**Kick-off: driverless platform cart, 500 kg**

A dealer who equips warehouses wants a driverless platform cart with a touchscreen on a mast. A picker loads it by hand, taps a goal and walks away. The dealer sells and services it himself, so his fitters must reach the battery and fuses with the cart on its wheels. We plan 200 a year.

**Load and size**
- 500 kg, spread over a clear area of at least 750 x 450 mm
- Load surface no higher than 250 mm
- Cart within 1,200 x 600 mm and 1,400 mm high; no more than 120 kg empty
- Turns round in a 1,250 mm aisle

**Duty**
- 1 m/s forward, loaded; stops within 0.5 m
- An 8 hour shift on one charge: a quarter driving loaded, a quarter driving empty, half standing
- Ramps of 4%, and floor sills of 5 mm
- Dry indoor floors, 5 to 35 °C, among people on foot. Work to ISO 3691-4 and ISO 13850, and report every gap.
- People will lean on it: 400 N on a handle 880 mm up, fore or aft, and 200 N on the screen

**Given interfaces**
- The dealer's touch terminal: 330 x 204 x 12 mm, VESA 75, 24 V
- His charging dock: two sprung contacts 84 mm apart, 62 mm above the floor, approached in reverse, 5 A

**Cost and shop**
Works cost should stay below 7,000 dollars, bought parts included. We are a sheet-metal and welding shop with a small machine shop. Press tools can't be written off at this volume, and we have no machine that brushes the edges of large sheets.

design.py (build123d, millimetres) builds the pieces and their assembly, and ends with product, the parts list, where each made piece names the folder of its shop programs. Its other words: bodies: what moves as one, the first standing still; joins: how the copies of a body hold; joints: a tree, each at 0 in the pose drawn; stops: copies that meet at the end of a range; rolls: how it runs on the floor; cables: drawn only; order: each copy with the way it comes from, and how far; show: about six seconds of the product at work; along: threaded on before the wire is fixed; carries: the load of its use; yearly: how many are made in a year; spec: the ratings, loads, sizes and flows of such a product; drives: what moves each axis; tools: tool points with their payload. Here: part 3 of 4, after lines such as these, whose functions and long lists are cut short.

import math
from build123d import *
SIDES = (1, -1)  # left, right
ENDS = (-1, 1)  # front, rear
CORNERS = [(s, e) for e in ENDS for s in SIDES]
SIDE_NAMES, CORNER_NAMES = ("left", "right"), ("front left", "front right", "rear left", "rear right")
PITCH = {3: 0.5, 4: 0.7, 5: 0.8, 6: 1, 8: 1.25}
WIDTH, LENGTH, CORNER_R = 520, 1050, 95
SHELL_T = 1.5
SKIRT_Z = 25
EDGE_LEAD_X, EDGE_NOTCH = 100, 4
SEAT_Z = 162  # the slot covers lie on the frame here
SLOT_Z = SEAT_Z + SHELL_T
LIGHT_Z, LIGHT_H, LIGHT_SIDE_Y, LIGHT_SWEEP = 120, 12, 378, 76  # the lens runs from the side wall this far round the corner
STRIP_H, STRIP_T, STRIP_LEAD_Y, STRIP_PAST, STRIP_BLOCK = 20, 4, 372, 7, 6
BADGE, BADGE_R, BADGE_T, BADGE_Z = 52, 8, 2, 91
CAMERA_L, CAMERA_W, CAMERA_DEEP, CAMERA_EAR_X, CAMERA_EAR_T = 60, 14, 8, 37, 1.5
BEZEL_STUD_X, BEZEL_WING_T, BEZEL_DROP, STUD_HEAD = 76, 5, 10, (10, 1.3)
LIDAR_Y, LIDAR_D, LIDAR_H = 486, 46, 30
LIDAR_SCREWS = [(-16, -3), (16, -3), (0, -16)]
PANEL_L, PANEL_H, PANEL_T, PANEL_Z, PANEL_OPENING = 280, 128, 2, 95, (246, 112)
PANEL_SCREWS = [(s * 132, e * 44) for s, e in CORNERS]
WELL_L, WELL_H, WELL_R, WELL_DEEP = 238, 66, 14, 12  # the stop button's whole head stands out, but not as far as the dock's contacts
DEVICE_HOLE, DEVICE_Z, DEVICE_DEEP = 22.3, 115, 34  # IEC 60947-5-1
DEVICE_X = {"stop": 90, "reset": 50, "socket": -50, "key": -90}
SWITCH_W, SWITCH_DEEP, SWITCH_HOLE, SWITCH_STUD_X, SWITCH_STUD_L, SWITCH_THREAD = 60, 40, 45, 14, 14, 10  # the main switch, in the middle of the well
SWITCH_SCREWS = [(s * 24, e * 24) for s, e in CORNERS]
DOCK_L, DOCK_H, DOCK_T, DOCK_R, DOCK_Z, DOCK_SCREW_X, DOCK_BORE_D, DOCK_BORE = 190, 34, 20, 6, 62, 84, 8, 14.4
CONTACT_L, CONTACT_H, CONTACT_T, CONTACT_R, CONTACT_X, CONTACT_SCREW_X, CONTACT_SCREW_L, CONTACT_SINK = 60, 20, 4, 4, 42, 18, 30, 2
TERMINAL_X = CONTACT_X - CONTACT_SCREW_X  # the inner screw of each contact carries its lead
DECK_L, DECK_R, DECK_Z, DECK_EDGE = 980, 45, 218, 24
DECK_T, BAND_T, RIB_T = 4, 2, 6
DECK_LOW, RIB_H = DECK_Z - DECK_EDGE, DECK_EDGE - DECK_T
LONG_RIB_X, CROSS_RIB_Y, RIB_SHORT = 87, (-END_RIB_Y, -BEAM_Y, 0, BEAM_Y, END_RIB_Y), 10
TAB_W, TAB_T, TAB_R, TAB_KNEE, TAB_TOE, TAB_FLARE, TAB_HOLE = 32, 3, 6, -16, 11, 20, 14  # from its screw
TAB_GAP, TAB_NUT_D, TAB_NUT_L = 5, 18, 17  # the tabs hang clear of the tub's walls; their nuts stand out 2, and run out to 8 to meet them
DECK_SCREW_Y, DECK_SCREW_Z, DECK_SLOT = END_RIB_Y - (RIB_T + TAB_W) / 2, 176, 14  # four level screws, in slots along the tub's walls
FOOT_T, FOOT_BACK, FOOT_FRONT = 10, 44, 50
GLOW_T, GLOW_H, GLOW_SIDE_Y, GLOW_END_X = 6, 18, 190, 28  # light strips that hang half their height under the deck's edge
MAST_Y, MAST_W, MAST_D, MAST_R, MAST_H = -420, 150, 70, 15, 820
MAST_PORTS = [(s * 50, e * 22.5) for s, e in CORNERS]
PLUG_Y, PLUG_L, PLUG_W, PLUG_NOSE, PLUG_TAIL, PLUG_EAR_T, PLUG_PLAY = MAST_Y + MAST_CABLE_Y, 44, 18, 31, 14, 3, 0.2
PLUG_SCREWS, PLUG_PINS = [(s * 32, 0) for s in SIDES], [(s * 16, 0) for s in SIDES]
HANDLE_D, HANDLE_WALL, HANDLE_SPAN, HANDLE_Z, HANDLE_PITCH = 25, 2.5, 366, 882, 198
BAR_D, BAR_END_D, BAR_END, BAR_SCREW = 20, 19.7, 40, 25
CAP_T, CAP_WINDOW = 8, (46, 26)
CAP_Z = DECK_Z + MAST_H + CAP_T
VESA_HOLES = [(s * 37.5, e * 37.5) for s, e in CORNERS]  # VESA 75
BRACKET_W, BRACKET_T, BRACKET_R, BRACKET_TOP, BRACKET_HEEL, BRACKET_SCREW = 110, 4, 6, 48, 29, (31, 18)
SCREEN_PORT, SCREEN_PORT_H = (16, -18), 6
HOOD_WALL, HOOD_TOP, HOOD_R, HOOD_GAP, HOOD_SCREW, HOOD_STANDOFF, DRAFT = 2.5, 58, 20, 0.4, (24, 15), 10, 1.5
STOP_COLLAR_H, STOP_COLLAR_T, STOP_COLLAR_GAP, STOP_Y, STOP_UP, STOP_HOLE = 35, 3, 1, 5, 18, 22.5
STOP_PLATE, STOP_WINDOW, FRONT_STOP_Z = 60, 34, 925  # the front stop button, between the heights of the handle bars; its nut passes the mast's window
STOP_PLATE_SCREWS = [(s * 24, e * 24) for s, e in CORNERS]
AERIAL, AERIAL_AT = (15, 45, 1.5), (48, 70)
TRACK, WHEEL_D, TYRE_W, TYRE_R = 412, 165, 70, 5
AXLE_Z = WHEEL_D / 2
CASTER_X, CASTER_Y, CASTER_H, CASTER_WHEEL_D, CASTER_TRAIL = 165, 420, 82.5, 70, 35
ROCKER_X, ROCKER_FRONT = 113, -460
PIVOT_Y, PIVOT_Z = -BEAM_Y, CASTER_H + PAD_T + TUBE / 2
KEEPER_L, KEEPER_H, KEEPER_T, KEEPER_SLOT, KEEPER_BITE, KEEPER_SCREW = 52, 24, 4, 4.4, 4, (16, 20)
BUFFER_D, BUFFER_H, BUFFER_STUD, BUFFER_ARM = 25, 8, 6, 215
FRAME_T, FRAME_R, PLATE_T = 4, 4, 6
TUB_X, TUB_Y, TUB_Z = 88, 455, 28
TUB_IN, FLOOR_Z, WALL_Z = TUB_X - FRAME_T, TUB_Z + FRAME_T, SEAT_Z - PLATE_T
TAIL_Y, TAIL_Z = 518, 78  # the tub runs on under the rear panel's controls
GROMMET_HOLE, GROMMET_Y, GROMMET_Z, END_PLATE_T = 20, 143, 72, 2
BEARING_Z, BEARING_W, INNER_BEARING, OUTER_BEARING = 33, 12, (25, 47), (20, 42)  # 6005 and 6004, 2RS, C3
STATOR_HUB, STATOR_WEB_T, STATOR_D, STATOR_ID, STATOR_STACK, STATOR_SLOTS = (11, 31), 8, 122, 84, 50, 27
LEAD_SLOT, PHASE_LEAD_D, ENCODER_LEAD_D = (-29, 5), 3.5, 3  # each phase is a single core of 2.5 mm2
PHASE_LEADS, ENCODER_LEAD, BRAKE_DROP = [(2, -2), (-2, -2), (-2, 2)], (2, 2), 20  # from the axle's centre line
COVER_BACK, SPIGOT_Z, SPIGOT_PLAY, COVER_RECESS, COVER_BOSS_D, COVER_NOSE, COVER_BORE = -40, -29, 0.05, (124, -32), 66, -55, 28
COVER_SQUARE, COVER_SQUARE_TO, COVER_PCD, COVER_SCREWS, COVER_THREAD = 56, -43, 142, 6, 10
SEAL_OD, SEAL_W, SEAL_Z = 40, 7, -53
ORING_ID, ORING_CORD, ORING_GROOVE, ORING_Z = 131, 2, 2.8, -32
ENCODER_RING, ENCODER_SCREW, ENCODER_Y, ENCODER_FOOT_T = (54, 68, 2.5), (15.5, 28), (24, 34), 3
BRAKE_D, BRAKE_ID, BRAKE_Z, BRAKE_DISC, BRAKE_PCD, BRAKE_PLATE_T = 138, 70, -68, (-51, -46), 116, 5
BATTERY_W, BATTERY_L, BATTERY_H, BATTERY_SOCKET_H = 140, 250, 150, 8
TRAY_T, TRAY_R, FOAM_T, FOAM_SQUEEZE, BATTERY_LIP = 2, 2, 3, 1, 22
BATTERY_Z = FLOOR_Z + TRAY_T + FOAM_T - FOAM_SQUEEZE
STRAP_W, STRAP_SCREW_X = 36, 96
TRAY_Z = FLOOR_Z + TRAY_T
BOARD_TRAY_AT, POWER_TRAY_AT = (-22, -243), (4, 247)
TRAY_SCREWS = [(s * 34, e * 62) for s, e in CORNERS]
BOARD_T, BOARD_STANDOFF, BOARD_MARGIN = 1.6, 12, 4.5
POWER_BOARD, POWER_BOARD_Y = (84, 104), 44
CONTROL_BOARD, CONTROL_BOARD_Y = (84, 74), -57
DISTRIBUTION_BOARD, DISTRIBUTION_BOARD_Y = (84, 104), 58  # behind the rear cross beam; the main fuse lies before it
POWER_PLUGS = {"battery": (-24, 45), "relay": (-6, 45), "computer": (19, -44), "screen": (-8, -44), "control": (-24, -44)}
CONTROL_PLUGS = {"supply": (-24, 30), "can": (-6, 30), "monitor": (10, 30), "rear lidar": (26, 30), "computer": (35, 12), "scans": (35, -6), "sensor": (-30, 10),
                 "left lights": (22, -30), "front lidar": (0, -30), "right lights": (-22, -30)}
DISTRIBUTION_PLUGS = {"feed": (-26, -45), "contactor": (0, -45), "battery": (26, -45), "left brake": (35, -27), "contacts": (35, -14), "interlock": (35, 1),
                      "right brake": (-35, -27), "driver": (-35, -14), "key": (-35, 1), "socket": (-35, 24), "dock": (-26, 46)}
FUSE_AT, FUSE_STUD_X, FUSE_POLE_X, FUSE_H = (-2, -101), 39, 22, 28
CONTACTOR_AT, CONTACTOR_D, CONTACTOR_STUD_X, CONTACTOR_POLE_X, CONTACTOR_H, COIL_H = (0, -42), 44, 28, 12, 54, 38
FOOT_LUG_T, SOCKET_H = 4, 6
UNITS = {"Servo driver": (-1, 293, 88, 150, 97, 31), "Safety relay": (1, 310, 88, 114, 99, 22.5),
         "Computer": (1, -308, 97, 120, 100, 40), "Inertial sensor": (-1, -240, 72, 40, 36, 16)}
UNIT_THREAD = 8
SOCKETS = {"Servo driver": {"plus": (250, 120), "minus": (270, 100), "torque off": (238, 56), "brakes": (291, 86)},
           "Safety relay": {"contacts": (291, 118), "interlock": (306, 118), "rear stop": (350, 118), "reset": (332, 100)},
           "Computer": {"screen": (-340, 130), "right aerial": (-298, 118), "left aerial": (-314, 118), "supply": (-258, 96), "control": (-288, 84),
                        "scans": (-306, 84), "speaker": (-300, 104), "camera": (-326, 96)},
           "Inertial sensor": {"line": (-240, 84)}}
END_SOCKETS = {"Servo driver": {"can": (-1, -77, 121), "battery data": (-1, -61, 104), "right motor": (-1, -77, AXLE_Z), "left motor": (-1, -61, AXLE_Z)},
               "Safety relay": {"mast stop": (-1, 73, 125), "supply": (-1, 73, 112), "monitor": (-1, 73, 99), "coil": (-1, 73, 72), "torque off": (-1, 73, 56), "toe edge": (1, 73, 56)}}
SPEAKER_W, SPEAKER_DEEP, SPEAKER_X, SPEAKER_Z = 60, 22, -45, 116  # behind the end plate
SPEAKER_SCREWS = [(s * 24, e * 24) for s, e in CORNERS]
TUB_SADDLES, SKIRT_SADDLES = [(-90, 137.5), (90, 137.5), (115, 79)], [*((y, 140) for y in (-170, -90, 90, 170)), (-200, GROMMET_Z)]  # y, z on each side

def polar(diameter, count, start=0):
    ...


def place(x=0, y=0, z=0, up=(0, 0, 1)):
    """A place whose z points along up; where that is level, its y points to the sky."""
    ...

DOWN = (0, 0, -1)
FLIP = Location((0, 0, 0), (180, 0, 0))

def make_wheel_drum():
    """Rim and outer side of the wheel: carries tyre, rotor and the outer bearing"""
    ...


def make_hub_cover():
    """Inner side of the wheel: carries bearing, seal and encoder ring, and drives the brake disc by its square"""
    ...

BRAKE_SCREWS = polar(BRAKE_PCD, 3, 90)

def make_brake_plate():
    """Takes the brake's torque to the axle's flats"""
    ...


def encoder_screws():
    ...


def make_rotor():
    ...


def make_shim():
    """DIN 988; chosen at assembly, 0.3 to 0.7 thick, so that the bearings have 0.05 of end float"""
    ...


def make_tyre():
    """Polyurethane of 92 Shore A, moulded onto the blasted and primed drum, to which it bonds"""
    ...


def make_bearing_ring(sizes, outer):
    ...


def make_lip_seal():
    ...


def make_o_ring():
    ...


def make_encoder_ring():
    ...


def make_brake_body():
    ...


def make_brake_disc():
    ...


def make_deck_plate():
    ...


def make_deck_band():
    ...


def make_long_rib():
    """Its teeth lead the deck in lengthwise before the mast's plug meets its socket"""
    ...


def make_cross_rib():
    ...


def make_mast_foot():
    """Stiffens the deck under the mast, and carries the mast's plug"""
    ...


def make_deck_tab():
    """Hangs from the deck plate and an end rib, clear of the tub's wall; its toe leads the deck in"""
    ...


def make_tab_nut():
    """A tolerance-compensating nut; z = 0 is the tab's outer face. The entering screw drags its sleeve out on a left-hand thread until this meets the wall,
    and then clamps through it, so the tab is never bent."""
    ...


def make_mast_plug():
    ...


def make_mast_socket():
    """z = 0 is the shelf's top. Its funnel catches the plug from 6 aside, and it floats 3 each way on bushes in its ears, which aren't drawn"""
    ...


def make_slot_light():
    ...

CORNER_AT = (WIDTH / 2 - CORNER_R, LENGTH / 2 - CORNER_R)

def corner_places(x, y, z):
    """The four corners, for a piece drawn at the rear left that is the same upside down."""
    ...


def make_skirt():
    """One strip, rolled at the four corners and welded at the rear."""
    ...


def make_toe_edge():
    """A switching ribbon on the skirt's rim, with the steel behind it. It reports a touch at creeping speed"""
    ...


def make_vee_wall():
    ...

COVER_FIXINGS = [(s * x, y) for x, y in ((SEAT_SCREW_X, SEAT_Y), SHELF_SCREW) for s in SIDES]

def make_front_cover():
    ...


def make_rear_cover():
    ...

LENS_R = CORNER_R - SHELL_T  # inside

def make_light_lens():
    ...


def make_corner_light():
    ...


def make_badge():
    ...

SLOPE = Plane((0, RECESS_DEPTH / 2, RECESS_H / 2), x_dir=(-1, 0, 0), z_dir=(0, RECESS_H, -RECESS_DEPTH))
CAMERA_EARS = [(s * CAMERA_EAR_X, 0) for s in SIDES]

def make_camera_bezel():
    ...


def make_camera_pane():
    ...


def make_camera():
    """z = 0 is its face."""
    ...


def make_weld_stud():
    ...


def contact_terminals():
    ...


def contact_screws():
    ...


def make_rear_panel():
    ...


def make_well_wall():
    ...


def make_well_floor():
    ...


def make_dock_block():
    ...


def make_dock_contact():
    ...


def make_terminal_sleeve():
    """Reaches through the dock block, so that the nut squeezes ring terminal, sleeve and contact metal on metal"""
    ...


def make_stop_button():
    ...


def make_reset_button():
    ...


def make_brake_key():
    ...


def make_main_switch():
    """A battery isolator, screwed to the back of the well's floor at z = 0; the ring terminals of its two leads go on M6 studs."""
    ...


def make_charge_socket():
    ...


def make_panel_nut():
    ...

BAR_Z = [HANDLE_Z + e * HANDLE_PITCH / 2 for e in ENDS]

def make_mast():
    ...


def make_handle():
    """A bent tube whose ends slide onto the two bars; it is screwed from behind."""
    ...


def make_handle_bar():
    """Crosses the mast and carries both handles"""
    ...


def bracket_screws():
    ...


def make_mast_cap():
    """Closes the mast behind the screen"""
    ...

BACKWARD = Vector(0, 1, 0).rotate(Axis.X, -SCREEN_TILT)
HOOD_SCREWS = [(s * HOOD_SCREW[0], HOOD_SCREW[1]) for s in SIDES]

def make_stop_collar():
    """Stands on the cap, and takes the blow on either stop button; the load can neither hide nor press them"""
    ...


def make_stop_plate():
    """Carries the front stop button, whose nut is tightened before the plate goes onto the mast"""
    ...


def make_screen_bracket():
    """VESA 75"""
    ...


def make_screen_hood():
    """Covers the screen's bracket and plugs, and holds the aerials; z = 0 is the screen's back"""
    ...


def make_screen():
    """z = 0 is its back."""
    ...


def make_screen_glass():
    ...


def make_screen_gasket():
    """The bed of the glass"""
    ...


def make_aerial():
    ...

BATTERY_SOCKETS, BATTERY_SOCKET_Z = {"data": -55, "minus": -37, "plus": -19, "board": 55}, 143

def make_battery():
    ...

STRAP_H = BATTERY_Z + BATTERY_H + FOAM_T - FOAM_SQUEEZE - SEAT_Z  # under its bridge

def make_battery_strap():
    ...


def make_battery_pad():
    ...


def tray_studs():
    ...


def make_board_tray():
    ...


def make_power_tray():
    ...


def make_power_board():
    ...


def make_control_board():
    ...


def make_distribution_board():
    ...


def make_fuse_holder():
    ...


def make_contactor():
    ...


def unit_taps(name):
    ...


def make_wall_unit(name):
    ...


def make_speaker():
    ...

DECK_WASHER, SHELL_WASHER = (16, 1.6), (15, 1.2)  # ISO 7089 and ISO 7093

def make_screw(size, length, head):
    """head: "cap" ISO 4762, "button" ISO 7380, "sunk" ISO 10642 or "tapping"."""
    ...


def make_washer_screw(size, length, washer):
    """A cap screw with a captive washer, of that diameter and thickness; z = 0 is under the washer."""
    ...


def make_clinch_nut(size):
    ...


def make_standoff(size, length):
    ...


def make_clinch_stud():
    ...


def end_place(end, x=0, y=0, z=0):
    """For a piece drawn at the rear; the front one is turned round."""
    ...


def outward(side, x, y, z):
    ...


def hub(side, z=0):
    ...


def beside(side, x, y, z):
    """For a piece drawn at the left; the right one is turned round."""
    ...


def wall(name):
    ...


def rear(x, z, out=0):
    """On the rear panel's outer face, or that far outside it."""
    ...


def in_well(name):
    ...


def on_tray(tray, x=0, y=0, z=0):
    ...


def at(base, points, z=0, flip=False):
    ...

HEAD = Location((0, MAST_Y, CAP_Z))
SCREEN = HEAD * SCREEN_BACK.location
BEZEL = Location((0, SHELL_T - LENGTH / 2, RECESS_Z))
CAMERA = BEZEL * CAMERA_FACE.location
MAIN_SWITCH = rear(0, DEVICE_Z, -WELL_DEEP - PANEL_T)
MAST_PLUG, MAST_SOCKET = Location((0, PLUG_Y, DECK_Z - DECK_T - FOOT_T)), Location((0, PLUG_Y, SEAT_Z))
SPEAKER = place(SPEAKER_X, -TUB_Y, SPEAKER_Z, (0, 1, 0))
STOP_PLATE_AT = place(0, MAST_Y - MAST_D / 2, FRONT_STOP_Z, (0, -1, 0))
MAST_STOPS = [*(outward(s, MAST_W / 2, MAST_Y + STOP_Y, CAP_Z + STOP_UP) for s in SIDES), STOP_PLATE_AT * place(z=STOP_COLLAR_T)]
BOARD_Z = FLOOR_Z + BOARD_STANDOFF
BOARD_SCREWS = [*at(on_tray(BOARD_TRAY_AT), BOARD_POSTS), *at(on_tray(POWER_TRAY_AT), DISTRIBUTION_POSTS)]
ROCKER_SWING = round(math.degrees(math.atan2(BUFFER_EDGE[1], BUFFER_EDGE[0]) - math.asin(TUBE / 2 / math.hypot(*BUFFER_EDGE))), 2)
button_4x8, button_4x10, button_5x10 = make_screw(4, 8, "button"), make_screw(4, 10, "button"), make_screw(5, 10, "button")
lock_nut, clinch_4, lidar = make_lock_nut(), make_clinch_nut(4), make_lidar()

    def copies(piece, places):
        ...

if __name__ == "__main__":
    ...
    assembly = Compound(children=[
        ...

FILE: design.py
        *copies(make_shim(), [hub(s, BEARING_Z) for s in SIDES]),  # Bearing shim
        *copies(make_wheel_drum(), [hub(s) for s in SIDES]),  # Wheel drum
        *copies(make_rotor(), [hub(s) for s in SIDES]),  # Rotor
        *copies(make_tyre(), [hub(s) for s in SIDES]),  # Tyre
        *copies(make_bearing_ring(OUTER_BEARING, False), [hub(s, BEARING_Z) for s in SIDES]),  # Drum bearing inner ring
        *copies(make_bearing_ring(OUTER_BEARING, True), [hub(s, BEARING_Z) for s in SIDES]),  # Drum bearing outer ring
        *copies(make_hub_cover(), [hub(s) for s in SIDES]),  # Hub cover
        *copies(make_bearing_ring(INNER_BEARING, False), [hub(s, -BEARING_Z - BEARING_W) for s in SIDES]),  # Cover bearing inner ring
        *copies(make_bearing_ring(INNER_BEARING, True), [hub(s, -BEARING_Z - BEARING_W) for s in SIDES]),  # Cover bearing outer ring
        *copies(make_lip_seal(), [hub(s, SEAL_Z) for s in SIDES]),  # Lip seal
        *copies(make_o_ring(), [hub(s, ORING_Z) for s in SIDES]),  # O-ring
        *copies(make_encoder_ring(), [hub(s, -BEARING_Z) for s in SIDES]),  # Encoder ring
        *copies(make_screw(4, 12, "sunk"), [p for s in SIDES for p in at(hub(s), polar(COVER_PCD, COVER_SCREWS), COVER_BACK, True)]),  # Hub screw
        *copies(make_brake_body(), [hub(s) for s in SIDES]),  # Brake body
        *copies(make_brake_disc(), [hub(s) for s in SIDES]),  # Brake disc

        *copies(make_brake_plate(), [hub(s, BRAKE_Z - BRAKE_PLATE_T) for s in SIDES]),  # Brake plate
        *copies(make_screw(5, 12, "sunk"), [p for s in SIDES for p in at(hub(s), BRAKE_SCREWS, BRAKE_Z - BRAKE_PLATE_T, True)]),  # Brake screw

        Location((0, 0, BATTERY_Z)) * make_battery(),  # Battery-1
        *copies(make_battery_pad(), [Location((0, y, z)) for y, z in ((-80, TRAY_Z), (80, TRAY_Z), (0, SEAT_Z + STRAP_H - FOAM_T))]),  # Battery pad
        Location((0, 0, SEAT_Z)) * make_battery_strap(),  # Battery strap-1
        *copies(make_screw(6, 8, "cap"), [Location((s * STRAP_SCREW_X, 0, SEAT_Z + TRAY_T)) for s in SIDES]),  # Strap screw
        wall("Servo driver") * make_wall_unit("Servo driver"),  # Servo driver-1
        wall("Safety relay") * make_wall_unit("Safety relay"),  # Safety relay-1
        wall("Computer") * make_wall_unit("Computer"),  # Computer-1
        wall("Inertial sensor") * make_wall_unit("Inertial sensor"),  # Inertial sensor-1
        *copies(button_4x10, [p for name in UNITS for p in at(wall(name), unit_taps(name), -FRAME_T, True)]),  # Unit screw
        SPEAKER * make_speaker(),  # Speaker-1
        *copies(button_4x8, at(SPEAKER, SPEAKER_SCREWS, -END_PLATE_T, True)),  # Speaker screw
        MAST_SOCKET * make_mast_socket(),  # Mast socket-1
        *copies(make_screw(4, 12, "cap"), [*at(MAST_SOCKET, PLUG_SCREWS, PLUG_EAR_T), *at(MAST_PLUG, PLUG_SCREWS, -PLUG_EAR_T, True)]),  # Connector screw
        on_tray(BOARD_TRAY_AT) * make_board_tray(),  # Board tray-1
        on_tray(POWER_TRAY_AT) * make_power_tray(),  # Power tray-1
        *copies(make_clinch_nut(5), [p for tray in (BOARD_TRAY_AT, POWER_TRAY_AT) for p in at(on_tray(tray), TRAY_SCREWS, TRAY_T)]),  # Tray nut
        *copies(button_5x10, [p for tray in (BOARD_TRAY_AT, POWER_TRAY_AT) for p in at(on_tray(tray), TRAY_SCREWS, -FRAME_T, True)]),  # Tray screw
        *copies(make_standoff(3, BOARD_STANDOFF), BOARD_SCREWS),  # Board standoff
        on_tray(BOARD_TRAY_AT, 0, POWER_BOARD_Y, BOARD_STANDOFF) * make_power_board(),  # Power board-1
        on_tray(BOARD_TRAY_AT, 0, CONTROL_BOARD_Y, BOARD_STANDOFF) * make_control_board(),  # Control board-1
        on_tray(POWER_TRAY_AT, 0, DISTRIBUTION_BOARD_Y, BOARD_STANDOFF) * make_distribution_board(),  # Distribution board-1
        *copies(make_screw(3, 6, "button"), [p * place(z=BOARD_STANDOFF + BOARD_T) for p in BOARD_SCREWS]),  # Board screw
        *copies(make_clinch_stud(), at(on_tray(POWER_TRAY_AT), tray_studs())),  # Tray stud
        on_tray(POWER_TRAY_AT, *FUSE_AT, TRAY_T) * make_fuse_holder(),  # Main fuse-1
        on_tray(POWER_TRAY_AT, *CONTACTOR_AT, TRAY_T) * make_contactor(),  # Contactor-1
        *copies(lock_nut, at(on_tray(POWER_TRAY_AT), tray_studs(), TRAY_T + FOOT_LUG_T)),  # Stud nut

        Location() * make_skirt(),  # Skirt-1
        Location((0, 0, SKIRT_Z)) * make_toe_edge(),  # Toe edge-1
        end_place(-1, z=SEAT_Z) * make_front_cover(),  # Front cover-1
        end_place(1, z=SEAT_Z) * make_rear_cover(),  # Rear cover-1
        *copies(make_vee_wall(), [end_place(e, z=SLOT_Z) for e in ENDS]),  # V wall
        *copies(make_washer_screw(5, 8, SHELL_WASHER), [p for e in ENDS for p in at(end_place(e), COVER_FIXINGS, SLOT_Z)]),  # Shell screw
        *copies(make_corner_light(), corner_places(*CORNER_AT, LIGHT_Z)),  # Corner light
        *copies(make_light_lens(), corner_places(*CORNER_AT, LIGHT_Z)),  # Light lens
        place(0, -LENGTH / 2, BADGE_Z, (0, -1, 0)) * make_badge(),  # Badge-1
        *copies(make_weld_stud(), [BEZEL * place(s * BEZEL_STUD_X, up=(0, 1, 0)) for s in SIDES]),  # Weld stud
        BEZEL * make_camera_bezel(),  # Camera bezel-1
        *copies(lock_nut, [BEZEL * place(s * BEZEL_STUD_X, BEZEL_WING_T, up=(0, 1, 0)) for s in SIDES]),  # Bezel nut
        BEZEL * SLOPE.location * make_camera_pane(),  # Camera pane-1
        CAMERA * make_camera(),  # Depth camera-1
        *copies(make_screw(2.9, 9.5, "tapping"), at(CAMERA, CAMERA_EARS, CAMERA_DEEP + CAMERA_EAR_T)),  # Camera screw
        *copies(lidar, [end_place(e, 0, LIDAR_Y, SEAT_Z) for e in ENDS]),  # Lidar
        *copies(make_screw(3, 10, "cap"), [p for e in ENDS for p in at(end_place(e, 0, LIDAR_Y, WALL_Z), LIDAR_SCREWS, flip=True)]),  # Lidar screw

        *copies(clinch_4, at(rear(0, PANEL_Z), PANEL_SCREWS, -PANEL_T - SHELL_T, True)),  # Skirt nut
        rear(0, PANEL_Z, -PANEL_T) * make_rear_panel(),  # Rear panel-1
        rear(0, DEVICE_Z, -WELL_DEEP) * make_well_wall(),  # Well wall-1
        rear(0, DEVICE_Z, -WELL_DEEP - PANEL_T) * make_well_floor(),  # Well floor-1
        *copies(button_4x8, at(rear(0, PANEL_Z), PANEL_SCREWS)),  # Panel screw
        *copies(make_stop_button(), [in_well("stop"), *MAST_STOPS]),  # Stop button
        in_well("reset") * make_reset_button(),  # Reset button-1
        MAIN_SWITCH * make_main_switch(),  # Main switch-1
        *copies(button_4x10, at(MAIN_SWITCH, SWITCH_SCREWS, PANEL_T)),  # Switch screw
        in_well("key") * make_brake_key(),  # Brake release switch-1
        in_well("socket") * make_charge_socket(),  # Charge socket-1
        *copies(make_panel_nut(), [*[in_well(name) * Location((0, 0, -PANEL_T)) * FLIP for name in DEVICE_X], *[p * place(z=-STOP_COLLAR_T, up=DOWN) for p in MAST_STOPS]]),  # Panel nut
        rear(0, DOCK_Z) * make_dock_block(),  # Dock block-1
        *copies(make_dock_contact(), [rear(s * CONTACT_X, DOCK_Z, DOCK_T - CONTACT_SINK) for s in SIDES]),  # Dock contact
        *copies(make_screw(4, CONTACT_SCREW_L, "sunk"), at(rear(0, DOCK_Z), contact_screws(), DOCK_T - CONTACT_SINK + CONTACT_T)),  # Contact screw
        *copies(make_terminal_sleeve(), at(rear(0, DOCK_Z), contact_terminals())),  # Terminal sleeve
        *copies(lock_nut, at(rear(0, DOCK_Z), contact_screws(), flip=True)),  # Contact nut
        *copies(clinch_4, [rear(s * DOCK_SCREW_X, DOCK_Z, -PANEL_T) * FLIP for s in SIDES]),  # Dock nut
        *copies(make_screw(4, 12, "cap"), [rear(s * DOCK_SCREW_X, DOCK_Z, DOCK_T - DOCK_BORE) for s in SIDES]),  # Dock screw

        Location((0, 0, DECK_Z - DECK_T)) * make_deck_plate(),  # Deck plate-1
        Location((0, 0, DECK_LOW)) * make_deck_band(),  # Deck band-1
        *copies(make_long_rib(), [place(s * LONG_RIB_X, 0, DECK_LOW + RIB_H / 2, (1, 0, 0)) for s in SIDES]),  # Long rib
        *copies(make_cross_rib(), [place(0, y, DECK_LOW + RIB_H / 2, (0, -1, 0)) for y in CROSS_RIB_Y]),  # Cross rib
        Location((0, MAST_Y, DECK_Z - DECK_T - FOOT_T)) * make_mast_foot(),  # Mast foot-1
        *copies(make_deck_tab(), [beside(s, TUB_IN - TAB_GAP - TAB_T / 2, e * DECK_SCREW_Y, DECK_SCREW_Z) for s, e in CORNERS]),  # Deck tab
        *copies(make_tab_nut(), [outward(s, TUB_IN - TAB_GAP, e * DECK_SCREW_Y, DECK_SCREW_Z) for s, e in CORNERS]),  # Tab nut
        *copies(make_washer_screw(8, 25, DECK_WASHER), [outward(s, TUB_X, e * DECK_SCREW_Y, DECK_SCREW_Z) for s, e in CORNERS]),  # Deck screw
        *copies(make_slot_light(), corner_places(0, 0, DECK_LOW)),  # Slot light
        MAST_PLUG * make_mast_plug(),  # Mast plug-1

        Location((0, MAST_Y, DECK_Z)) * make_mast(),  # Mast-1
        *copies(make_screw(8, 30, "cap"), at(Location((0, MAST_Y, DECK_Z - DECK_T - FOOT_T)), MAST_PORTS, flip=True)),  # Mast screw
        *copies(make_handle_bar(), [place(0, MAST_Y, z, (1, 0, 0)) for z in BAR_Z]),  # Handle bar
        *copies(make_handle(), [Location(Plane((s * MAST_W / 2, MAST_Y, HANDLE_Z), x_dir=(s, 0, 0), z_dir=(0, 1, 0))) for s in SIDES]),  # Handle
        *copies(make_screw(5, 16, "button"), [place(s * (MAST_W / 2 + BAR_SCREW), MAST_Y + HANDLE_D / 2, z, (0, 1, 0)) for z in BAR_Z for s in SIDES]),  # Handle screw
        Location((0, MAST_Y, CAP_Z - CAP_T)) * make_mast_cap(),  # Mast cap-1
        HEAD * make_stop_collar(),  # Stop collar-1
        STOP_PLATE_AT * make_stop_plate(),  # Stop plate-1
        *copies(make_screw(3, 10, "cap"), at(STOP_PLATE_AT, STOP_PLATE_SCREWS, STOP_COLLAR_T)),  # Stop plate screw
        *copies(make_screw(8, 25, "sunk"), at(HEAD, MAST_PORTS)),  # Cap screw
        HEAD * make_screen_bracket(),  # Screen bracket-1
        *copies(make_screw(6, 12, "cap"), at(HEAD, bracket_screws(), BRACKET_T)),  # Bracket screw
        *copies(make_standoff(4, HOOD_STANDOFF), at(SCREEN, HOOD_SCREWS)),  # Hood standoff
        SCREEN * make_screen(),  # Touchscreen-1
        SCREEN * make_screen_gasket(),  # Screen gasket-1
        SCREEN * make_screen_glass(),  # Screen glass-1
        *copies(button_4x10, at(SCREEN, VESA_HOLES, BRACKET_T)),  # Screen screw
        SCREEN * make_screen_hood(),  # Screen hood-1
        *copies(make_aerial(), [HEAD * place(s * AERIAL_AT[0], MAST_D / 2 - HOOD_WALL, AERIAL_AT[1], (0, -1, 0)) for s in SIDES]),  # Aerial
        *copies(button_4x8, at(SCREEN, HOOD_SCREWS, HOOD_STANDOFF + HOOD_WALL)),  # Hood screw
    ])


# ---------------------------------------------------------------- Harness

BEND = 3.3  # bend radius in cable diameters
LANE_X = TUB_IN - 7  # beside the battery: stop circuit and rear lidar on the left, feed and CAN on the right
MOTOR_CROSS_Y = 176  # the left motor's leads cross between main fuse and contactor
MAST_LEADS = {"data": 16, "left aerial": 8, "stop": 0, "right aerial": -8, "supply": -16}  # x, in the mast and at its connector
LIGHT_LANE_X = {1: 27, -1: -57}
UNDER_SHELF_Z, OVER_RELAY_Z, OVER_VEE_Z = 148, 142, DECK_LOW + 4
PANEL_LOOP_Y, PANEL_LOOP_Z = (460, 384), 41  # the rear panel's leads hang under the caster tube, with 110 of slack: the panel comes out with them


def X(value):
    return {0: value}


def Y(value):
    return {1: value}


def Z(value):
    return {2: value}


def reach(point, order):
    """Moves to a point, one axis after the other."""
    return [{"xyz".index(axis): point["xyz".index(axis)]} for axis in order]


def cable(diameter, colour, start, *moves, rides=None):
    """A cable along straight moves with rounded corners; rides: a body, and how many of the first points go with it."""
    corners = [Vector(start)]
    for move in moves:
        corner = Vector(*(move.get(i, v) for i, v in enumerate(corners[-1]))) if isinstance(move, dict) else Vector(move)
        if (corner - corners[-1]).length > 0.01:
            corners.append(corner)
    ways = [(b - a).normalized() for a, b in zip(corners, corners[1:])]
    through = [(corners[0], ways[0])]
    for corner, before, after in zip(corners[1:], ways, ways[1:]):
        leg = BEND * diameter * math.tan(math.radians(before.get_angle(after)) / 2)
        through += [(corner - before * leg, before), (corner + after * leg, after)] if leg > 0.01 else [(corner, after)]
    through.append((corners[-1], ways[-1]))
    body, count = rides or ("frame", 0)
    return {"d": diameter, "finish": f"{colour} rubber",
            "through": [[body if i < count else "frame", [round(v, 2) for v in p], [round(v, 4) for v in way]] for i, (p, way) in enumerate(through)]}


def socket(unit, name):
    side, y, _, length, _, depth = UNITS[unit]
    if name in SOCKETS[unit]:
        return (side * (TUB_IN - depth - SOCKET_H), *SOCKETS[unit][name])
    end, x, z = END_SOCKETS[unit][name]
    return x, y + end * (length / 2 + SOCKET_H), z


def driver(name):
    return socket("Servo driver", name)


def relay(name):
    return socket("Safety relay", name)


def computer(name):
    return socket("Computer", name)


def battery(name):
    return BATTERY_SOCKETS[name], BATTERY_L / 2 + BATTERY_SOCKET_H, BATTERY_SOCKET_Z


def board_plug(tray, board_y, plug):
    return tray[0] + plug[0], tray[1] + board_y + plug[1], BOARD_Z + BOARD_T


def power_plug(name):
    return board_plug(BOARD_TRAY_AT, POWER_BOARD_Y, POWER_PLUGS[name])


def control_plug(name):
    return board_plug(BOARD_TRAY_AT, CONTROL_BOARD_Y, CONTROL_PLUGS[name])


def distribution(name):
    return board_plug(POWER_TRAY_AT, DISTRIBUTION_BOARD_Y, DISTRIBUTION_PLUGS[name])


def fuse_pole(side):
    return POWER_TRAY_AT[0] + FUSE_AT[0] + side * FUSE_POLE_X, POWER_TRAY_AT[1] + FUSE_AT[1], TRAY_Z + FUSE_H


def contactor(x, y=0, z=CONTACTOR_H):
    return POWER_TRAY_AT[0] + CONTACTOR_AT[0] + x, POWER_TRAY_AT[1] + CONTACTOR_AT[1] + y, TRAY_Z + z


def device(name, x=0):
    return DEVICE_X[name] + x, LENGTH / 2 + PANEL_T - WELL_DEEP - DEVICE_DEEP, DEVICE_Z


def contact(side):
    return side * TERMINAL_X, LENGTH / 2 + PANEL_T + DOCK_T - CONTACT_SINK + CONTACT_T - CONTACT_SCREW_L, DOCK_Z


def mast_stop(side, y):
    return side * (MAST_W / 2 - DEVICE_DEEP), MAST_Y + STOP_Y + y, CAP_Z + STOP_UP


def front_stop(rise):
    return MAST_LEADS["stop"], MAST_Y - MAST_D / 2 - STOP_COLLAR_T + DEVICE_DEEP, FRONT_STOP_Z + rise


def corner_light(side, end, rise=0):
    return side * (CORNER_AT[0] + LENS_R - STRIP_T - STRIP_BLOCK), end * STRIP_LEAD_Y, LIGHT_Z + rise


def down_mast(name):
    """From over the cap, behind the handle bars, straight down to the mast's plug."""
    return [X(MAST_LEADS[name]) | Y(PLUG_Y) | Z(CAP_Z - 40), Z(MAST_PLUG.position.Z + PLUG_TAIL)]


def mast_socket(name):
    return MAST_LEADS[name], PLUG_Y, SEAT_Z - PLUG_TAIL


def panel_lead(diameter, colour, start, x, z, *moves, turn=PANEL_LOOP_Y[0]):
    """From the rear panel down to its loop, which it leaves forward at x and z."""
    return cable(diameter, colour, start, Y(turn), X(x) | Z(PANEL_LOOP_Z), Y(PANEL_LOOP_Y[1]), Z(z), *moves)


def switch_lead(side, x, *moves):
    """From a ring terminal on the main switch through its loop, and at x over the safety relay, beside the fuses."""
    start = (MAIN_SWITCH * Location((-side * SWITCH_STUD_X, -3, -SWITCH_DEEP - SWITCH_STUD_L / 2))).position
    return panel_lead(6, "red", start, start.X, OVER_RELAY_Z, X(x) | Y(x + 270), Y(250), *moves, turn=start.Y)


def drive_leads(side, name):
    """Three phases and the encoder leave through the axle, and are free to flex in the lane; the brake's lead flexes outside the tub."""
    a, rocker, end = lambda z: side * (TRACK / 2 + z), f"{name} rocker", driver(f"{name} motor")

    def from_axle(x):
        y = side * x
        return [X(side * (LANE_X + y)), *[Y(MOTOR_CROSS_Y + y), X(end[0] + y)] * (side > 0), Y(end[1])]

    phases = [cable(PHASE_LEAD_D, "black", (a(STATOR_HUB[0]), side * x, AXLE_Z + 25 + 1.5 * y), X(a(1 - y / 2)), (a(-18 - y), side * x, AXLE_Z + y), *from_axle(x), rides=(rocker, 6))
              for x, y in PHASE_LEADS]
    (x, y), brake_y = ENCODER_LEAD, math.sqrt((BRAKE_D / 2) ** 2 - BRAKE_DROP ** 2)
    return [*phases, cable(ENCODER_LEAD_D, "grey", (a(-19), side * x, AXLE_Z + ENCODER_Y[0]), Z(AXLE_Z + y), *from_axle(x), rides=(rocker, 4)),
            cable(3, "black", (a(BRAKE_Z + 6), brake_y, AXLE_Z - BRAKE_DROP), Y(GROMMET_Y), *reach(distribution(f"{name} brake"), "xyz"), rides=(rocker, 1))]


def light_leads(side, name):
    """From the control board to the front corner and on to the rear one; under the deck, from the front slot light to the rear one."""
    x, glow_x = WIDTH / 2 - 8, WIDTH / 2 - BAND_T - GLOW_T / 2
    return [cable(3, "black", control_plug(f"{name} lights"), Z(GROMMET_Z), X(LIGHT_LANE_X[side]) | Y(-314), Y(-GROMMET_Y), X(side * x), Y(-250), (side * 234, -320, LIGHT_Z),
                  *reach(corner_light(side, -1), "yx")),
            cable(3, "black", corner_light(side, -1, -6), X(side * 228), Y(-250), (side * x, -200, SKIRT_SADDLES[0][1]), Y(200), (side * 228, 250, LIGHT_Z - 6), *reach(corner_light(side, 1, -6), "yx")),
            cable(3, "black", (side * glow_x, -GLOW_SIDE_Y, OVER_VEE_Z), Y(GLOW_SIDE_Y))]


def screen_lead(diameter, name):
    """From a socket on the screen's back, down through the cap."""
    start = (SCREEN * Location((-MAST_LEADS[name], SCREEN_PORT[1], SCREEN_PORT_H))).position
    return cable(diameter, "black", start, start + BACKWARD * ((PLUG_Y - start.Y) / BACKWARD.Y), *down_mast(name))


def aerial_leads(side, name):
    start = (side * AERIAL_AT[0], MAST_Y + MAST_D / 2 - HOOD_WALL - 2.5, CAP_Z + AERIAL_AT[1])
    return [cable(2, "grey", start, Z(CAP_Z + STOP_COLLAR_H), X(MAST_LEADS[name]), Y(PLUG_Y) | Z(CAP_Z + 12), *down_mast(name)),
            cable(2, "grey", mast_socket(name), *reach(computer(name), "zyx"))]


def to_relay(name):
    """Along the left lane to the safety relay's front."""
    end = relay(name)
    return [Y(135), X(end[0]) | Y(end[1] - 40) | Z(end[2]), Y(end[1])]


camera_port = (CAMERA * Location((-26, 0, CAMERA_DEEP + CAMERA_EAR_T))).position
speaker_port = (SPEAKER * Location((0, 0, SPEAKER_DEEP + SOCKET_H))).position
glow_y, tap, inlet = BAND_T + GLOW_T / 2 - DECK_L / 2, distribution("contactor"), contactor(CONTACTOR_POLE_X, -3)
CABLES = [
    # Drive power, 6 mm2. Each of the battery's leads leaves its plug straight, and has a loop that gives the plug's stroke
    cable(6, "red", battery("plus"), Y(190), Z(100), X(fuse_pole(-1)[0]) | Y(fuse_pole(-1)[1]), Z(fuse_pole(-1)[2])),
    switch_lead(1, 74, (*fuse_pole(1)[:2], 112), Z(fuse_pole(1)[2])),
    switch_lead(-1, 64, X(inlet[0]) | Y(inlet[1]), Z(inlet[2])),
    cable(6, "red", contactor(-CONTACTOR_POLE_X), *reach(driver("plus"), "zyx")),
    cable(6, "black", battery("minus"), Y(195), X(-8) | Y(232), *reach(driver("minus"), "yzx")),
    # Distribution board: two short taps of 4 mm2, the battery's ports, the feed, the chargers, the key and the driver's brake output
    *(cable(4, "red", contactor(s * CONTACTOR_POLE_X, 5), Z(102), X(tap[0] + 3.6 * s) | Y(tap[1]), Z(tap[2])) for s in SIDES),
    cable(6, "black", battery("board"), Y(175), Z(100), X(distribution("battery")[0]) | Y(distribution("battery")[1]), Z(BOARD_Z + BOARD_T)),
    cable(5, "black", distribution("feed"), Z(141), X(-LANE_X), Y(power_plug("battery")[1]), X(power_plug("battery")[0] + 2), Z(BOARD_Z + BOARD_T)),
    panel_lead(6, "black", device("socket", 5), distribution("socket")[0], 110, *reach(distribution("socket"), "yz")),
    *(panel_lead(3, colour, contact(s), distribution("dock")[0] + 2 * s, 120, *reach(distribution("dock"), "yz"), turn=490) for s, colour in ((1, "red"), (-1, "black"))),
    panel_lead(4, "black", device("key", 5), -42, 125, Y(335), X(distribution("key")[0]) | Y(distribution("key")[1]), Z(BOARD_Z + BOARD_T)),
    cable(3, "black", driver("brakes"), *reach(distribution("driver"), "xz")),
    # From the power board
    cable(4, "black", power_plug("relay"), Z(132), X(LANE_X), *to_relay("supply")),
    cable(4, "black", power_plug("computer"), Z(computer("supply")[2]), X(16) | Y(computer("supply")[1]), X(computer("supply")[0])),
    cable(4, "black", power_plug("control"), Z(80), *reach(control_plug("supply"), "yz")),
    cable(4, "black", mast_socket("supply"), Z(134), Y(-360), X(power_plug("screen")[0]) | Y(-320), *reach(power_plug("screen"), "yz")),
    # In the mast, from its plug; the slot lights branch there from the screen's supply. All these lift off with the deck
    screen_lead(4, "supply"), screen_lead(5, "data"),
    cable(3, "black", (0, PLUG_Y - PLUG_W / 2, OVER_VEE_Z), Y(glow_y), X(GLOW_END_X)),
    cable(3, "black", (GLOW_END_X, glow_y, OVER_VEE_Z + 3.5), X(-GLOW_END_X)),
    # Stop circuit
    cable(4, "yellow", mast_stop(-1, -5), X(mast_stop(1, -5)[0])),
    cable(4, "yellow", mast_stop(1, 5), X(MAST_LEADS["stop"]), Z(CAP_Z - 12), down_mast("stop")[0], *reach(front_stop(5), "zy")),
    cable(4, "yellow", front_stop(-5), Y(PLUG_Y), down_mast("stop")[1]),
    cable(4, "yellow", mast_socket("stop"), Z(132), Y(-330), X(20) | Y(-290) | Z(140), Y(-142), X(LANE_X), *to_relay("mast stop")),
    panel_lead(4, "yellow", device("stop", -5), 40, relay("rear stop")[2], *reach(relay("rear stop"), "yx"), turn=466),
    panel_lead(3, "black", device("reset"), 30, relay("reset")[2], *reach(relay("reset"), "yx")),
    cable(3, "yellow", (EDGE_LEAD_X, LENGTH / 2, SKIRT_Z + EDGE_NOTCH / 2), Y(505), Z(TAIL_Z + 10), *reach(relay("toe edge"), "xzy")),
    cable(3, "yellow", distribution("interlock"), *reach(relay("interlock"), "zx")),
    cable(4, "yellow", distribution("contacts"), *reach(relay("contacts"), "zx")),  # brake coils and precharge, through the relay's contacts
    cable(4, "yellow", control_plug("monitor"), Z(124), Y(-165), X(LANE_X), *to_relay("monitor")),
    cable(3, "yellow", relay("coil"), *reach(contactor(CONTACTOR_D / 2, 0, COIL_H), "yx")),
    cable(4, "yellow", relay("torque off"), Y(215), X(35) | Y(driver("torque off")[1]), X(driver("torque off")[0])),
    # Signals
    cable(4, "grey", control_plug("can"), Z(126), X(-60) | Y(-255), X(-LANE_X) | Y(-215), Y(125), Y(165) | Z(driver("can")[2]), Y(driver("can")[1])),
    cable(4, "grey", battery("data"), Y(172), X(driver("battery data")[0]) | Z(driver("battery data")[2]), Y(driver("battery data")[1])),
    cable(4, "grey", control_plug("computer"), *reach(computer("control"), "zx")),
    cable(4, "blue", control_plug("scans"), *reach(computer("scans"), "zx")),
    cable(3, "grey", socket("Inertial sensor", "line"), X(control_plug("sensor")[0]), *reach(control_plug("sensor"), "yz")),
    cable(3, "black", speaker_port, Y(-390), X(-10) | Y(-340) | Z(computer("speaker")[2]), *reach(computer("speaker"), "yx")),
    cable(4, "black", camera_port, Y(-486), X(5) | Z(GROMMET_Z + 25), Z(GROMMET_Z), Y(-420), X(22) | Y(-370) | Z(computer("camera")[2]), *reach(computer("camera"), "yx")),
    cable(4, "blue", (0, -LIDAR_Y, SEAT_Z), Z(GROMMET_Z), Y(-430), X(control_plug("front lidar")[0]) | Y(-380), *reach(control_plug("front lidar"), "yz")),
    cable(4, "blue", (0, LIDAR_Y, SEAT_Z), Z(UNDER_SHELF_Z), Y(440), X(45) | Y(380), Y(215), X(LANE_X) | Y(170), Y(-178), *reach(control_plug("rear lidar"), "xyz")),
    cable(5, "black", mast_socket("data"), *reach(computer("screen"), "zyx")),
    *(lead for side, name in zip(SIDES, SIDE_NAMES) for lead in aerial_leads(side, f"{name} aerial") + drive_leads(side, name) + light_leads(side, name)),
]


# ---------------------------------------------------------------- Product

def names(piece, count, lot=0):
    """The names of count copies, or of the next such lot."""
    return [f"{piece}-{lot * count + i + 1}" for i in range(count)]


def pairs(one, others, how):
    return [[one, other, how] for other in others]


def put(copies, way=(0, 0, 1), travel=250):
    return {"put": [copies] if isinstance(copies, str) else copies, "from": [round(v, 5) for v in way], "travel": travel}


def group(name, first, *steps):
    return {"group": name, "steps": [{"put": [first] if isinstance(first, str) else first}, *steps]}


def made(folder, material, finish, **more):
    return {"folder": folder, "material": material, "finish": finish, **more}


def bought(name, finish, material, grams, threads=None):
    return {"bought": name, "finish": finish, "material": material, "grams": grams, **({"threads": threads} if threads else {})}


def thread(male, size, start, end, pitch=None):
    return {"male": male, "d": size, "pitch": pitch or PITCH[size], "from": list(start), "to": list(end)}

def taps(size, points, start, end):
    return [thread(False, size, (x, y, start), (x, y, end)) for x, y in points]


GREY, BLACK, BLUE = "#626462 paint", "#1e1f20 paint", "#0a9cf5 plastic"
YELLOW = "#f5c400 paint"  # behind the stop buttons
S235, S355, DC01, ALU, ALU_SHEET = "mild steel S235", "structural steel S355", "steel DC01", "aluminium 6061-T6", "aluminium 5052-H32"
DEVICE_THREAD = [thread(True, 22, (0, 0, 0), (0, 0, -14), 1.5)]
CASTER = "twin-wheel swivel caster 70 mm with crowned treads and 35 trail, 350 kg, sealed race and ball bearings"
MOTOR = "frameless outer-rotor brushless motor 122 x 50 with N42SH magnets, 36 V 600 W, 19 N m at 12 A, 48 N m peak at 30 A"
BRAKE = "flat spring-applied holding brake 138 mm, 36 V 22 W, 30 N m"
TOUCHSCREEN = "13.3 inch touchscreen computer 24 V 15 W, VESA 75"
FORWARD, REARWARD = (0, -1, 0), (0, 1, 0)
SKIRT_SADDLE_NAMES = [names("Cable saddle", 16)[first:first + len(SKIRT_SADDLES)] for first in (6, 6 + len(SKIRT_SADDLES))]


def wall_unit(name, label, finish, grams):
    return bought(label, finish, "plastic" if name == "Safety relay" else "aluminium", grams, taps(4, unit_taps(name), 0, UNIT_THREAD))


def side_bodies(i):
    n, side = i + 1, SIDE_NAMES[i]
    on_rocker = ("Rocker beam", "Pivot boss", "Axle seat", "Axle cap", "Axle", "Stator key", "Stator", "Encoder head", "Drum bearing inner ring",
                 "Cover bearing inner ring", "Bearing shim", "Lead potting", "Brake body", "Brake plate")
    on_wheel = ("Wheel drum", "Rotor", "Tyre", "Drum bearing outer ring", "Hub cover", "Cover bearing outer ring", "Lip seal", "O-ring", "Encoder ring", "Brake disc")
    return {f"{side} rocker": [*(f"{p}-{n}" for p in on_rocker), f"Caster pad-{n}", f"Caster plate-{n}", *names("Caster screw", 4, i),
                               *names("Clamp screw", 4, i), *names("Pivot bush", 2, i), *names("Encoder screw", 2, i), *names("Brake screw", 3, i)],
            f"{side} wheel": [*(f"{p}-{n}" for p in on_wheel), *names("Hub screw", COVER_SCREWS, i)]}


def side_joins(i):
    n = i + 1
    same = [("Rocker beam", "Pivot boss", "weld"), ("Rocker beam", "Axle seat", "weld"), ("Axle cap", "Axle", "clamp"), ("Axle", "Stator key", "press"),
            ("Axle", "Stator", "press"), ("Wheel drum", "Rotor", "glue"), ("Wheel drum", "Tyre", "overmould"), ("Wheel drum", "Drum bearing outer ring", "press"),
            ("Hub cover", "Cover bearing outer ring", "press"), ("Hub cover", "Lip seal", "press"), ("Hub cover", "Encoder ring", "glue"), ("Axle", "Lead potting", "glue")]
    return [*([f"{a}-{n}", f"{b}-{n}", how] for a, b, how in same), [f"Rocker beam-{n}", f"Caster pad-{n}", "weld"], *pairs(f"Pivot boss-{n}", names("Pivot bush", 2, i), "press")]


def side_joints(i):
    s, side = SIDES[i], SIDE_NAMES[i]
    return [{"name": f"{side} rocker", "type": "hinge", "on": "frame", "moves": f"{side} rocker", "at": [s * ROCKER_X, PIVOT_Y, PIVOT_Z], "axis": [1, 0, 0],
             "range": [-ROCKER_SWING, ROCKER_SWING], "holds_by": "load"},  # the floor holds it, under wheel and caster, while the load lies behind the tipping line
            {"name": f"{side} wheel", "type": "hinge", "on": f"{side} rocker", "moves": f"{side} wheel", "at": [s * TRACK / 2, 0, AXLE_Z], "axis": [1, 0, 0]}]


def caster_joints(i):
    (s, e), name = CORNERS[i], CORNER_NAMES[i]
    return [{"name": f"{name} swivel", "type": "hinge", "on": "frame" if e > 0 else f"{SIDE_NAMES[i]} rocker", "moves": f"{name} fork",
             "at": [s * CASTER_X, e * CASTER_Y, CASTER_H], "axis": [0, 0, 1]},
            {"name": f"{name} caster", "type": "hinge", "on": f"{name} fork", "moves": f"{name} caster",
             "at": [s * CASTER_X, e * CASTER_Y + CASTER_TRAIL, CASTER_WHEEL_D / 2], "axis": [1, 0, 0]}]


def side_order(i):
    n, side = i + 1, SIDE_NAMES[i]
    out, inward = (SIDES[i], 0, 0), (-SIDES[i], 0, 0)
    rings = lambda where: [f"{where} bearing inner ring-{n}", f"{where} bearing outer ring-{n}"]
    inner_bush, outer_bush = names("Pivot bush", 2, i)
    # The bearings are pressed in by their outer rings. Axle and drum come together on a guided slide, which keeps the magnets from snatching the stator
    return [group(f"{side} drum", f"Wheel drum-{n}", put(f"Tyre-{n}", inward, 80), put(rings("Drum"), inward, 100), put(f"Rotor-{n}", inward, 80)),
            group(f"{side} axle", f"Axle-{n}", put(f"Stator key-{n}", travel=30), put(f"Stator-{n}", out, 90), put(f"Encoder head-{n}", inward, 135),
                  put(names("Encoder screw", 2, i), inward, 135), {"put": [f"Lead potting-{n}"], "in_place": "poured"}, put(f"Bearing shim-{n}", out, 20)),
            group(f"{side} cover", f"Hub cover-{n}", put(f"Lip seal-{n}", out, 40), put(rings("Cover"), out, 40), put(f"Encoder ring-{n}", out, 20), put(f"O-ring-{n}", out, 20)),
            group(f"{side} brake", [f"Brake body-{n}", f"Brake disc-{n}"], put(f"Brake plate-{n}", inward, 20), put(names("Brake screw", 3, i), inward, 20)),
            group(f"{side} hub", f"@{side} drum", put(f"@{side} axle", inward, 100), put(f"@{side} cover", inward, 100),
                  put(names("Hub screw", COVER_SCREWS, i), inward, 100), put(f"@{side} brake", inward, 90)),
            group(f"{side} rocker", f"Rocker beam-{n}", put(f"Pivot boss-{n}", out, 60), put(f"Axle seat-{n}", REARWARD, 30), put(f"Caster pad-{n}", DOWN, 30),
                  put(inner_bush, inward, 30), put(outer_bush, out, 30), put(f"@{side} hub", DOWN, 120), put(f"Axle cap-{n}", DOWN, 100), put(names("Clamp screw", 4, i), DOWN, 110)),
            put(f"@{side} rocker", DOWN), put(f"Pivot pin-{n}", out, 190),
            {"put": [f"Pin keeper-{n}"], "path": [[0, 0, KEEPER_BITE + 2], [SIDES[i] * 70, 0, 0]]}, put(names("Keeper screw", 2, i), out, 80)]


def unit_order(name, *path):
    """The unit leaves its place along the path, and then upward."""
    return [{"put": [f"{name}-1"], "path": [*path, [0, 0, 170]]}, put(names("Unit screw", 4, list(UNITS).index(name)), (UNITS[name][0], 0, 0), 30)]


product = {
    "name": "500 kg warehouse platform robot with screen mast",
    "yearly": 200,
    "pieces": {
        "Frame tub": made("frame_tub", S235, BLACK), "Cross beam": made("cross_beam", S235, BLACK), "Pivot lug": made("pivot_lug", S235, BLACK),
        "Shelf": made("shelf", S235, BLACK), "End plate": made("end_plate", DC01, BLACK), "Stop ear": made("stop_ear", S355, BLACK),
        "Shell seat": made("shell_seat", S235, BLACK), "Caster tube": made("caster_tube", S235, BLACK), "Caster pad": made("caster_pad", S235, BLACK),
        "Battery tray": made("battery_tray", DC01, BLACK), "Battery strap": made("battery_strap", DC01, "zinc steel"),
        "Battery pad": made("battery_pad", "foam", "black foam"),
        "Rocker beam": made("rocker_beam", S235, BLACK), "Pivot boss": made("pivot_boss", S235, BLACK), "Axle seat": made("axle_seat", S235, BLACK),
        "Axle cap": made("axle_cap", "steel C45", "zinc steel"), "Pivot pin": made("pivot_pin", "hardened shaft steel", "steel"),
        "Pin keeper": made("pin_keeper", S235, "zinc steel"), "Axle": made("axle", "alloy steel 42CrMo4", "blackened steel"),
        "Wheel drum": made("wheel_drum", ALU, "aluminium"), "Hub cover": made("hub_cover", ALU, "aluminium"), "Brake plate": made("brake_plate", S355, "zinc steel"),
        "Tyre": made("tyre", "TPU", "#303030 rubber"),
        "Board tray": made("board_tray", ALU_SHEET, "aluminium"), "Power tray": made("power_tray", ALU_SHEET, "aluminium"),
        "Power board": made("power_board", "FR4", "green plastic"), "Control board": made("control_board", "FR4", "green plastic"),
        "Distribution board": made("distribution_board", "FR4", "green plastic"),
        "Skirt": made("skirt", DC01, GREY), "Front cover": made("front_cover", DC01, "#2c2d2e paint"), "Rear cover": made("rear_cover", DC01, "#2c2d2e paint"),
        "V wall": made("vee_wall", DC01, "#2c2d2e paint"),
        "Light lens": made("light_lens", "acrylic", BLUE), "Badge": made("badge", "acrylic", "#05a6e3 plastic"),
        "Camera bezel": made("camera_bezel", "PA12", "#858785 paint"), "Camera pane": made("camera_pane", "acrylic", "#141414 plastic"),
        "Rear panel": made("rear_panel", DC01, GREY),
        "Well wall": made("well_wall", DC01, GREY), "Well floor": made("well_floor", DC01, YELLOW), "Dock block": made("dock_block", "acetal (POM)", "black plastic"), "Dock contact": made("dock_contact", "copper", "nickel"),
        "Deck plate": made("deck_plate", S355, GREY), "Deck band": made("deck_band", S235, GREY), "Long rib": made("long_rib", S355, GREY),
        "Cross rib": made("cross_rib", S355, GREY), "Mast foot": made("mast_foot", S235, GREY), "Deck tab": made("deck_tab", S355, GREY),
        "Mast": made("mast", "aluminium 6063-T6", GREY), "Handle": made("handle", "stainless steel 304", GREY), "Handle bar": made("handle_bar", ALU, "aluminium"),
        "Mast cap": made("mast_cap", ALU_SHEET, YELLOW), "Stop collar": made("stop_collar", ALU_SHEET, YELLOW), "Stop plate": made("stop_plate", ALU_SHEET, YELLOW),
        "Screen bracket": made("screen_bracket", S355, BLACK), "Screen hood": made("screen_hood", "ABS", "#626462 plastic"),

        "Caster plate": bought(CASTER, "zinc steel", "steel", 400), "Caster fork": bought(CASTER, "zinc steel", "steel", 480),
        "Caster wheels": bought(CASTER, "#2a2a2a plastic", "polyurethane", 450),
        "Buffer": bought("rubber buffer 25 x 8 with M6 x 6 stud", "black rubber", "rubber NR", 14, [thread(True, 6, (0, 0, 0), (0, 0, BUFFER_STUD))]),
        "Pivot bush": bought("flanged PTFE-lined bronze bush 20 x 23 x 21.5, ISO 3547", "bronze", "bronze", 20),
        "Stator": bought(MOTOR, "copper", "steel", 2900, taps(3, encoder_screws(), STATOR_HUB[0], STATOR_HUB[0] + STATOR_WEB_T)),
        "Rotor": bought(MOTOR, "steel", "steel", 860),
        "Bearing shim": bought("shim ring DIN 988 20 x 26 x 0.5", "steel", "steel", 1),
        "Lead potting": bought("neutral-cure silicone potting compound", "black rubber", "silicone", 1),
        "Stator key": bought("parallel key DIN 6885 A 8 x 7 x 14", "steel", "steel", 6),
        "Drum bearing inner ring": {"bought": "BEARING 6004"}, "Drum bearing outer ring": {"bought": "BEARING 6004"},
        "Cover bearing inner ring": {"bought": "BEARING 6005"}, "Cover bearing outer ring": {"bought": "BEARING 6005"},
        "Lip seal": bought("radial shaft seal 25 x 40 x 7, NBR", "black rubber", "rubber NBR", 8), "O-ring": {"bought": "ORING 131x2"},
        "Encoder head": bought("encoder read head 5 V, 4096 counts with Hall tracks", "black plastic", "plastic", 10),
        "Encoder ring": bought("encoder magnet ring 68 x 54", "#3a3a3a plastic", "ferrite", 14),
        "Brake body": bought(BRAKE, "blackened steel", "steel", 1250, taps(5, BRAKE_SCREWS, BRAKE_Z, BRAKE_Z + 10)), "Brake disc": bought(BRAKE, "#6b5b45 plastic", "friction lining", 80),
        "Battery": bought("LiFePO4 battery pack 38.4 V 25 Ah with BMS protection, thermistors, CAN, charge port and 3 A service port", "#24508f plastic", "cells", 9000),
        "Servo driver": wall_unit("Servo driver", "dual servo driver 24-48 V, 2 x 15 A, 30 A peak, CAN, with safe torque off and brake output", "black paint", 480),
        "Safety relay": wall_unit("Safety relay", "configurable two-channel safety relay 24 V 3 W, 24 V inputs for stop buttons, switching edge and two watchdogs, "
                                  "outputs 0.4 A, two paths of force-guided NO contacts 110 V DC 2 A", "yellow plastic", 200),
        "Computer": wall_unit("Computer", "fanless navigation computer 12 V 15 W with Wi-Fi", "#4a4d52 paint", 650),
        "Speaker": bought("enclosed speaker 8 ohm 3 W", "black plastic", "plastic", 70, taps(4, SPEAKER_SCREWS, 0, UNIT_THREAD)),
        "Inertial sensor": wall_unit("Inertial sensor", "six-axis inertial sensor 3.3 V", "#b02a20 paint", 35),
        "Main fuse": bought("MIDI fuse 40 A 58 V in its holder", "black plastic", "plastic", 60),
        "Contactor": bought("sealed DC contactor 50 A 48 V with mirror contact, coil 24 V 3 W", "black plastic", "plastic", 140),
        "Lidar": bought("2D time-of-flight lidar 905 nm, 25 m, 5 V 1.5 W", "#101114 plastic", "plastic", 55, taps(3, LIDAR_SCREWS, 0, 6)),
        "Depth camera": bought("depth camera module, 79 x 63 degrees, USB 5 V 2.5 W", "black plastic", "plastic", 20),
        "Corner light": bought("flexible blue LED light strip 12 V 1 W with adhesive tape", BLUE, "PVC", 22),
        "Slot light": bought("flexible blue LED light strip 6 x 18, 24 V 2 W with adhesive tape", "#3d8fd6 plastic", "PVC", 55),
        "Toe edge": bought("miniature pressure-sensitive switching edge, cut to length, 24 V, 8k2 end resistor, with adhesive tape", "#7b7d7b rubber", "rubber EPDM", 45),
        "Touchscreen": bought(TOUCHSCREEN, "#242424 plastic", "plastic", 1050, taps(4, VESA_HOLES, 0, -7)),
        "Screen glass": bought(TOUCHSCREEN, "#020202 plastic", "glass", 180), "Screen gasket": bought(TOUCHSCREEN, "black rubber", "rubber EPDM", 8),
        "Aerial": bought("adhesive Wi-Fi antenna 2.4 and 5 GHz", "black plastic", "plastic", 3),
        "Stop button": bought("emergency stop button 22 mm, latching, 2 NC, 24 V 3 A", "red plastic", "plastic", 45, DEVICE_THREAD),
        "Reset button": bought("push button 22 mm, 1 NO, 24 V 3 A", "#2060c0 plastic", "plastic", 30, DEVICE_THREAD),
        "Main switch": bought("rotary battery isolator 48 V DC 100 A, body 60 x 60 x 40, M6 studs", "black plastic", "plastic", 190, taps(4, SWITCH_SCREWS, 0, -SWITCH_THREAD)),
        "Brake release switch": bought("key switch 22 mm, 1 NO and 1 NC, 48 V 3 A", "chrome", "zinc", 50, DEVICE_THREAD),
        "Charge socket": bought("keyed charging socket 22 mm, two poles and a pilot, 48 V 10 A", "black plastic", "plastic", 30, DEVICE_THREAD),
        "Panel nut": bought("panel nut M22 x 1.5", "nickel", "brass", 8, [thread(False, 22, (0, 0, 0), (0, 0, 4), 1.5)]),
        "Terminal sleeve": bought("round spacer sleeve for M4, 8 x 4.3 x 18, nickel-plated brass", "nickel", "brass", 5),
        "Grommet": bought("snap-in cable bushing for a 20 mm hole", "black plastic", "PA6", 1),
        "End grommet": bought("snap-in cable bushing for a 20 mm hole in 2 mm sheet", "black plastic", "PA6", 1),
        "Mast plug": bought("blind-mate drawer connector, plug: 16 contacts 60 V 5 A and 2 coax", "black plastic", "PBT-GF30", 40),
        "Mast socket": bought("blind-mate drawer connector, floating socket: 16 contacts 60 V 5 A and 2 coax", "black plastic", "PBT-GF30", 45),
        "Cable saddle": bought("adhesive cable saddle 36 x 13", "black plastic", "PA6", 2),
        "Weld stud": bought("projection weld screw M4 x 12", "steel", S235, 2, [thread(True, 4, (0, 0, 2), (0, 0, 12))]),
        "Tab nut": bought("self-adjusting tolerance-compensating nut M8, 6 mm of travel, knurled to press in", "zinc steel", "steel", 18, taps(8, [(0, 0)], -TAB_T - 1, -TAB_NUT_L)),
        "Deck screw": bought("socket cap screw M8 x 25 with captive washer 16", "zinc steel", "steel", 17, [thread(True, 8, (0, 0, 0), (0, 0, DECK_WASHER[1] - 25))]),
        "Shell screw": bought("socket cap screw M5 x 8 with captive washer 15", "zinc steel", "steel", 4, [thread(True, 5, (0, 0, 0), (0, 0, SHELL_WASHER[1] - 8))]),
        # Machine screws go in with medium thread-locker, except where they meet a nylon-insert nut or touch the ABS hood
        **{piece: {"bought": size} for size, pieces in {
            "ISO4762 M8x40": ["Clamp screw"], "ISO4762 M8x30": ["Mast screw"], "ISO4762 M6x12": ["Keeper screw", "Bracket screw"],
            "ISO4762 M6x8": ["Strap screw"], "ISO4762 M4x12": ["Dock screw", "Connector screw"], "ISO10642 M4x12": ["Hub screw"], "ISO4762 M3x10": ["Lidar screw", "Encoder screw", "Stop plate screw"],
            "ISO7380 M8x16": ["Caster screw"], "ISO7380 M5x16": ["Handle screw"], "ISO7380 M5x10": ["Tray screw"],
            "ISO7380 M4x10": ["Unit screw", "Screen screw", "Switch screw"], "ISO7380 M4x8": ["Panel screw", "Hood screw", "Speaker screw"],
            "ISO7380 M3x6": ["Board screw"], "ISO10642 M8x25": ["Cap screw"], "ISO10642 M5x12": ["Brake screw"], "ISO10642 M4x30": ["Contact screw"],
            "TAPPING 2.9x9.5": ["Camera screw"], "ISO10511 M4": ["Stud nut", "Bezel nut", "Contact nut"], "CLINCH M4": ["Skirt nut", "Dock nut"],
            "CLINCH M5": ["Tray nut"], "STANDOFF M3x12": ["Board standoff"], "STANDOFF M4x10": ["Hood standoff"], "STUD M4x12": ["Tray stud"],
        }.items() for piece in pieces},
    },
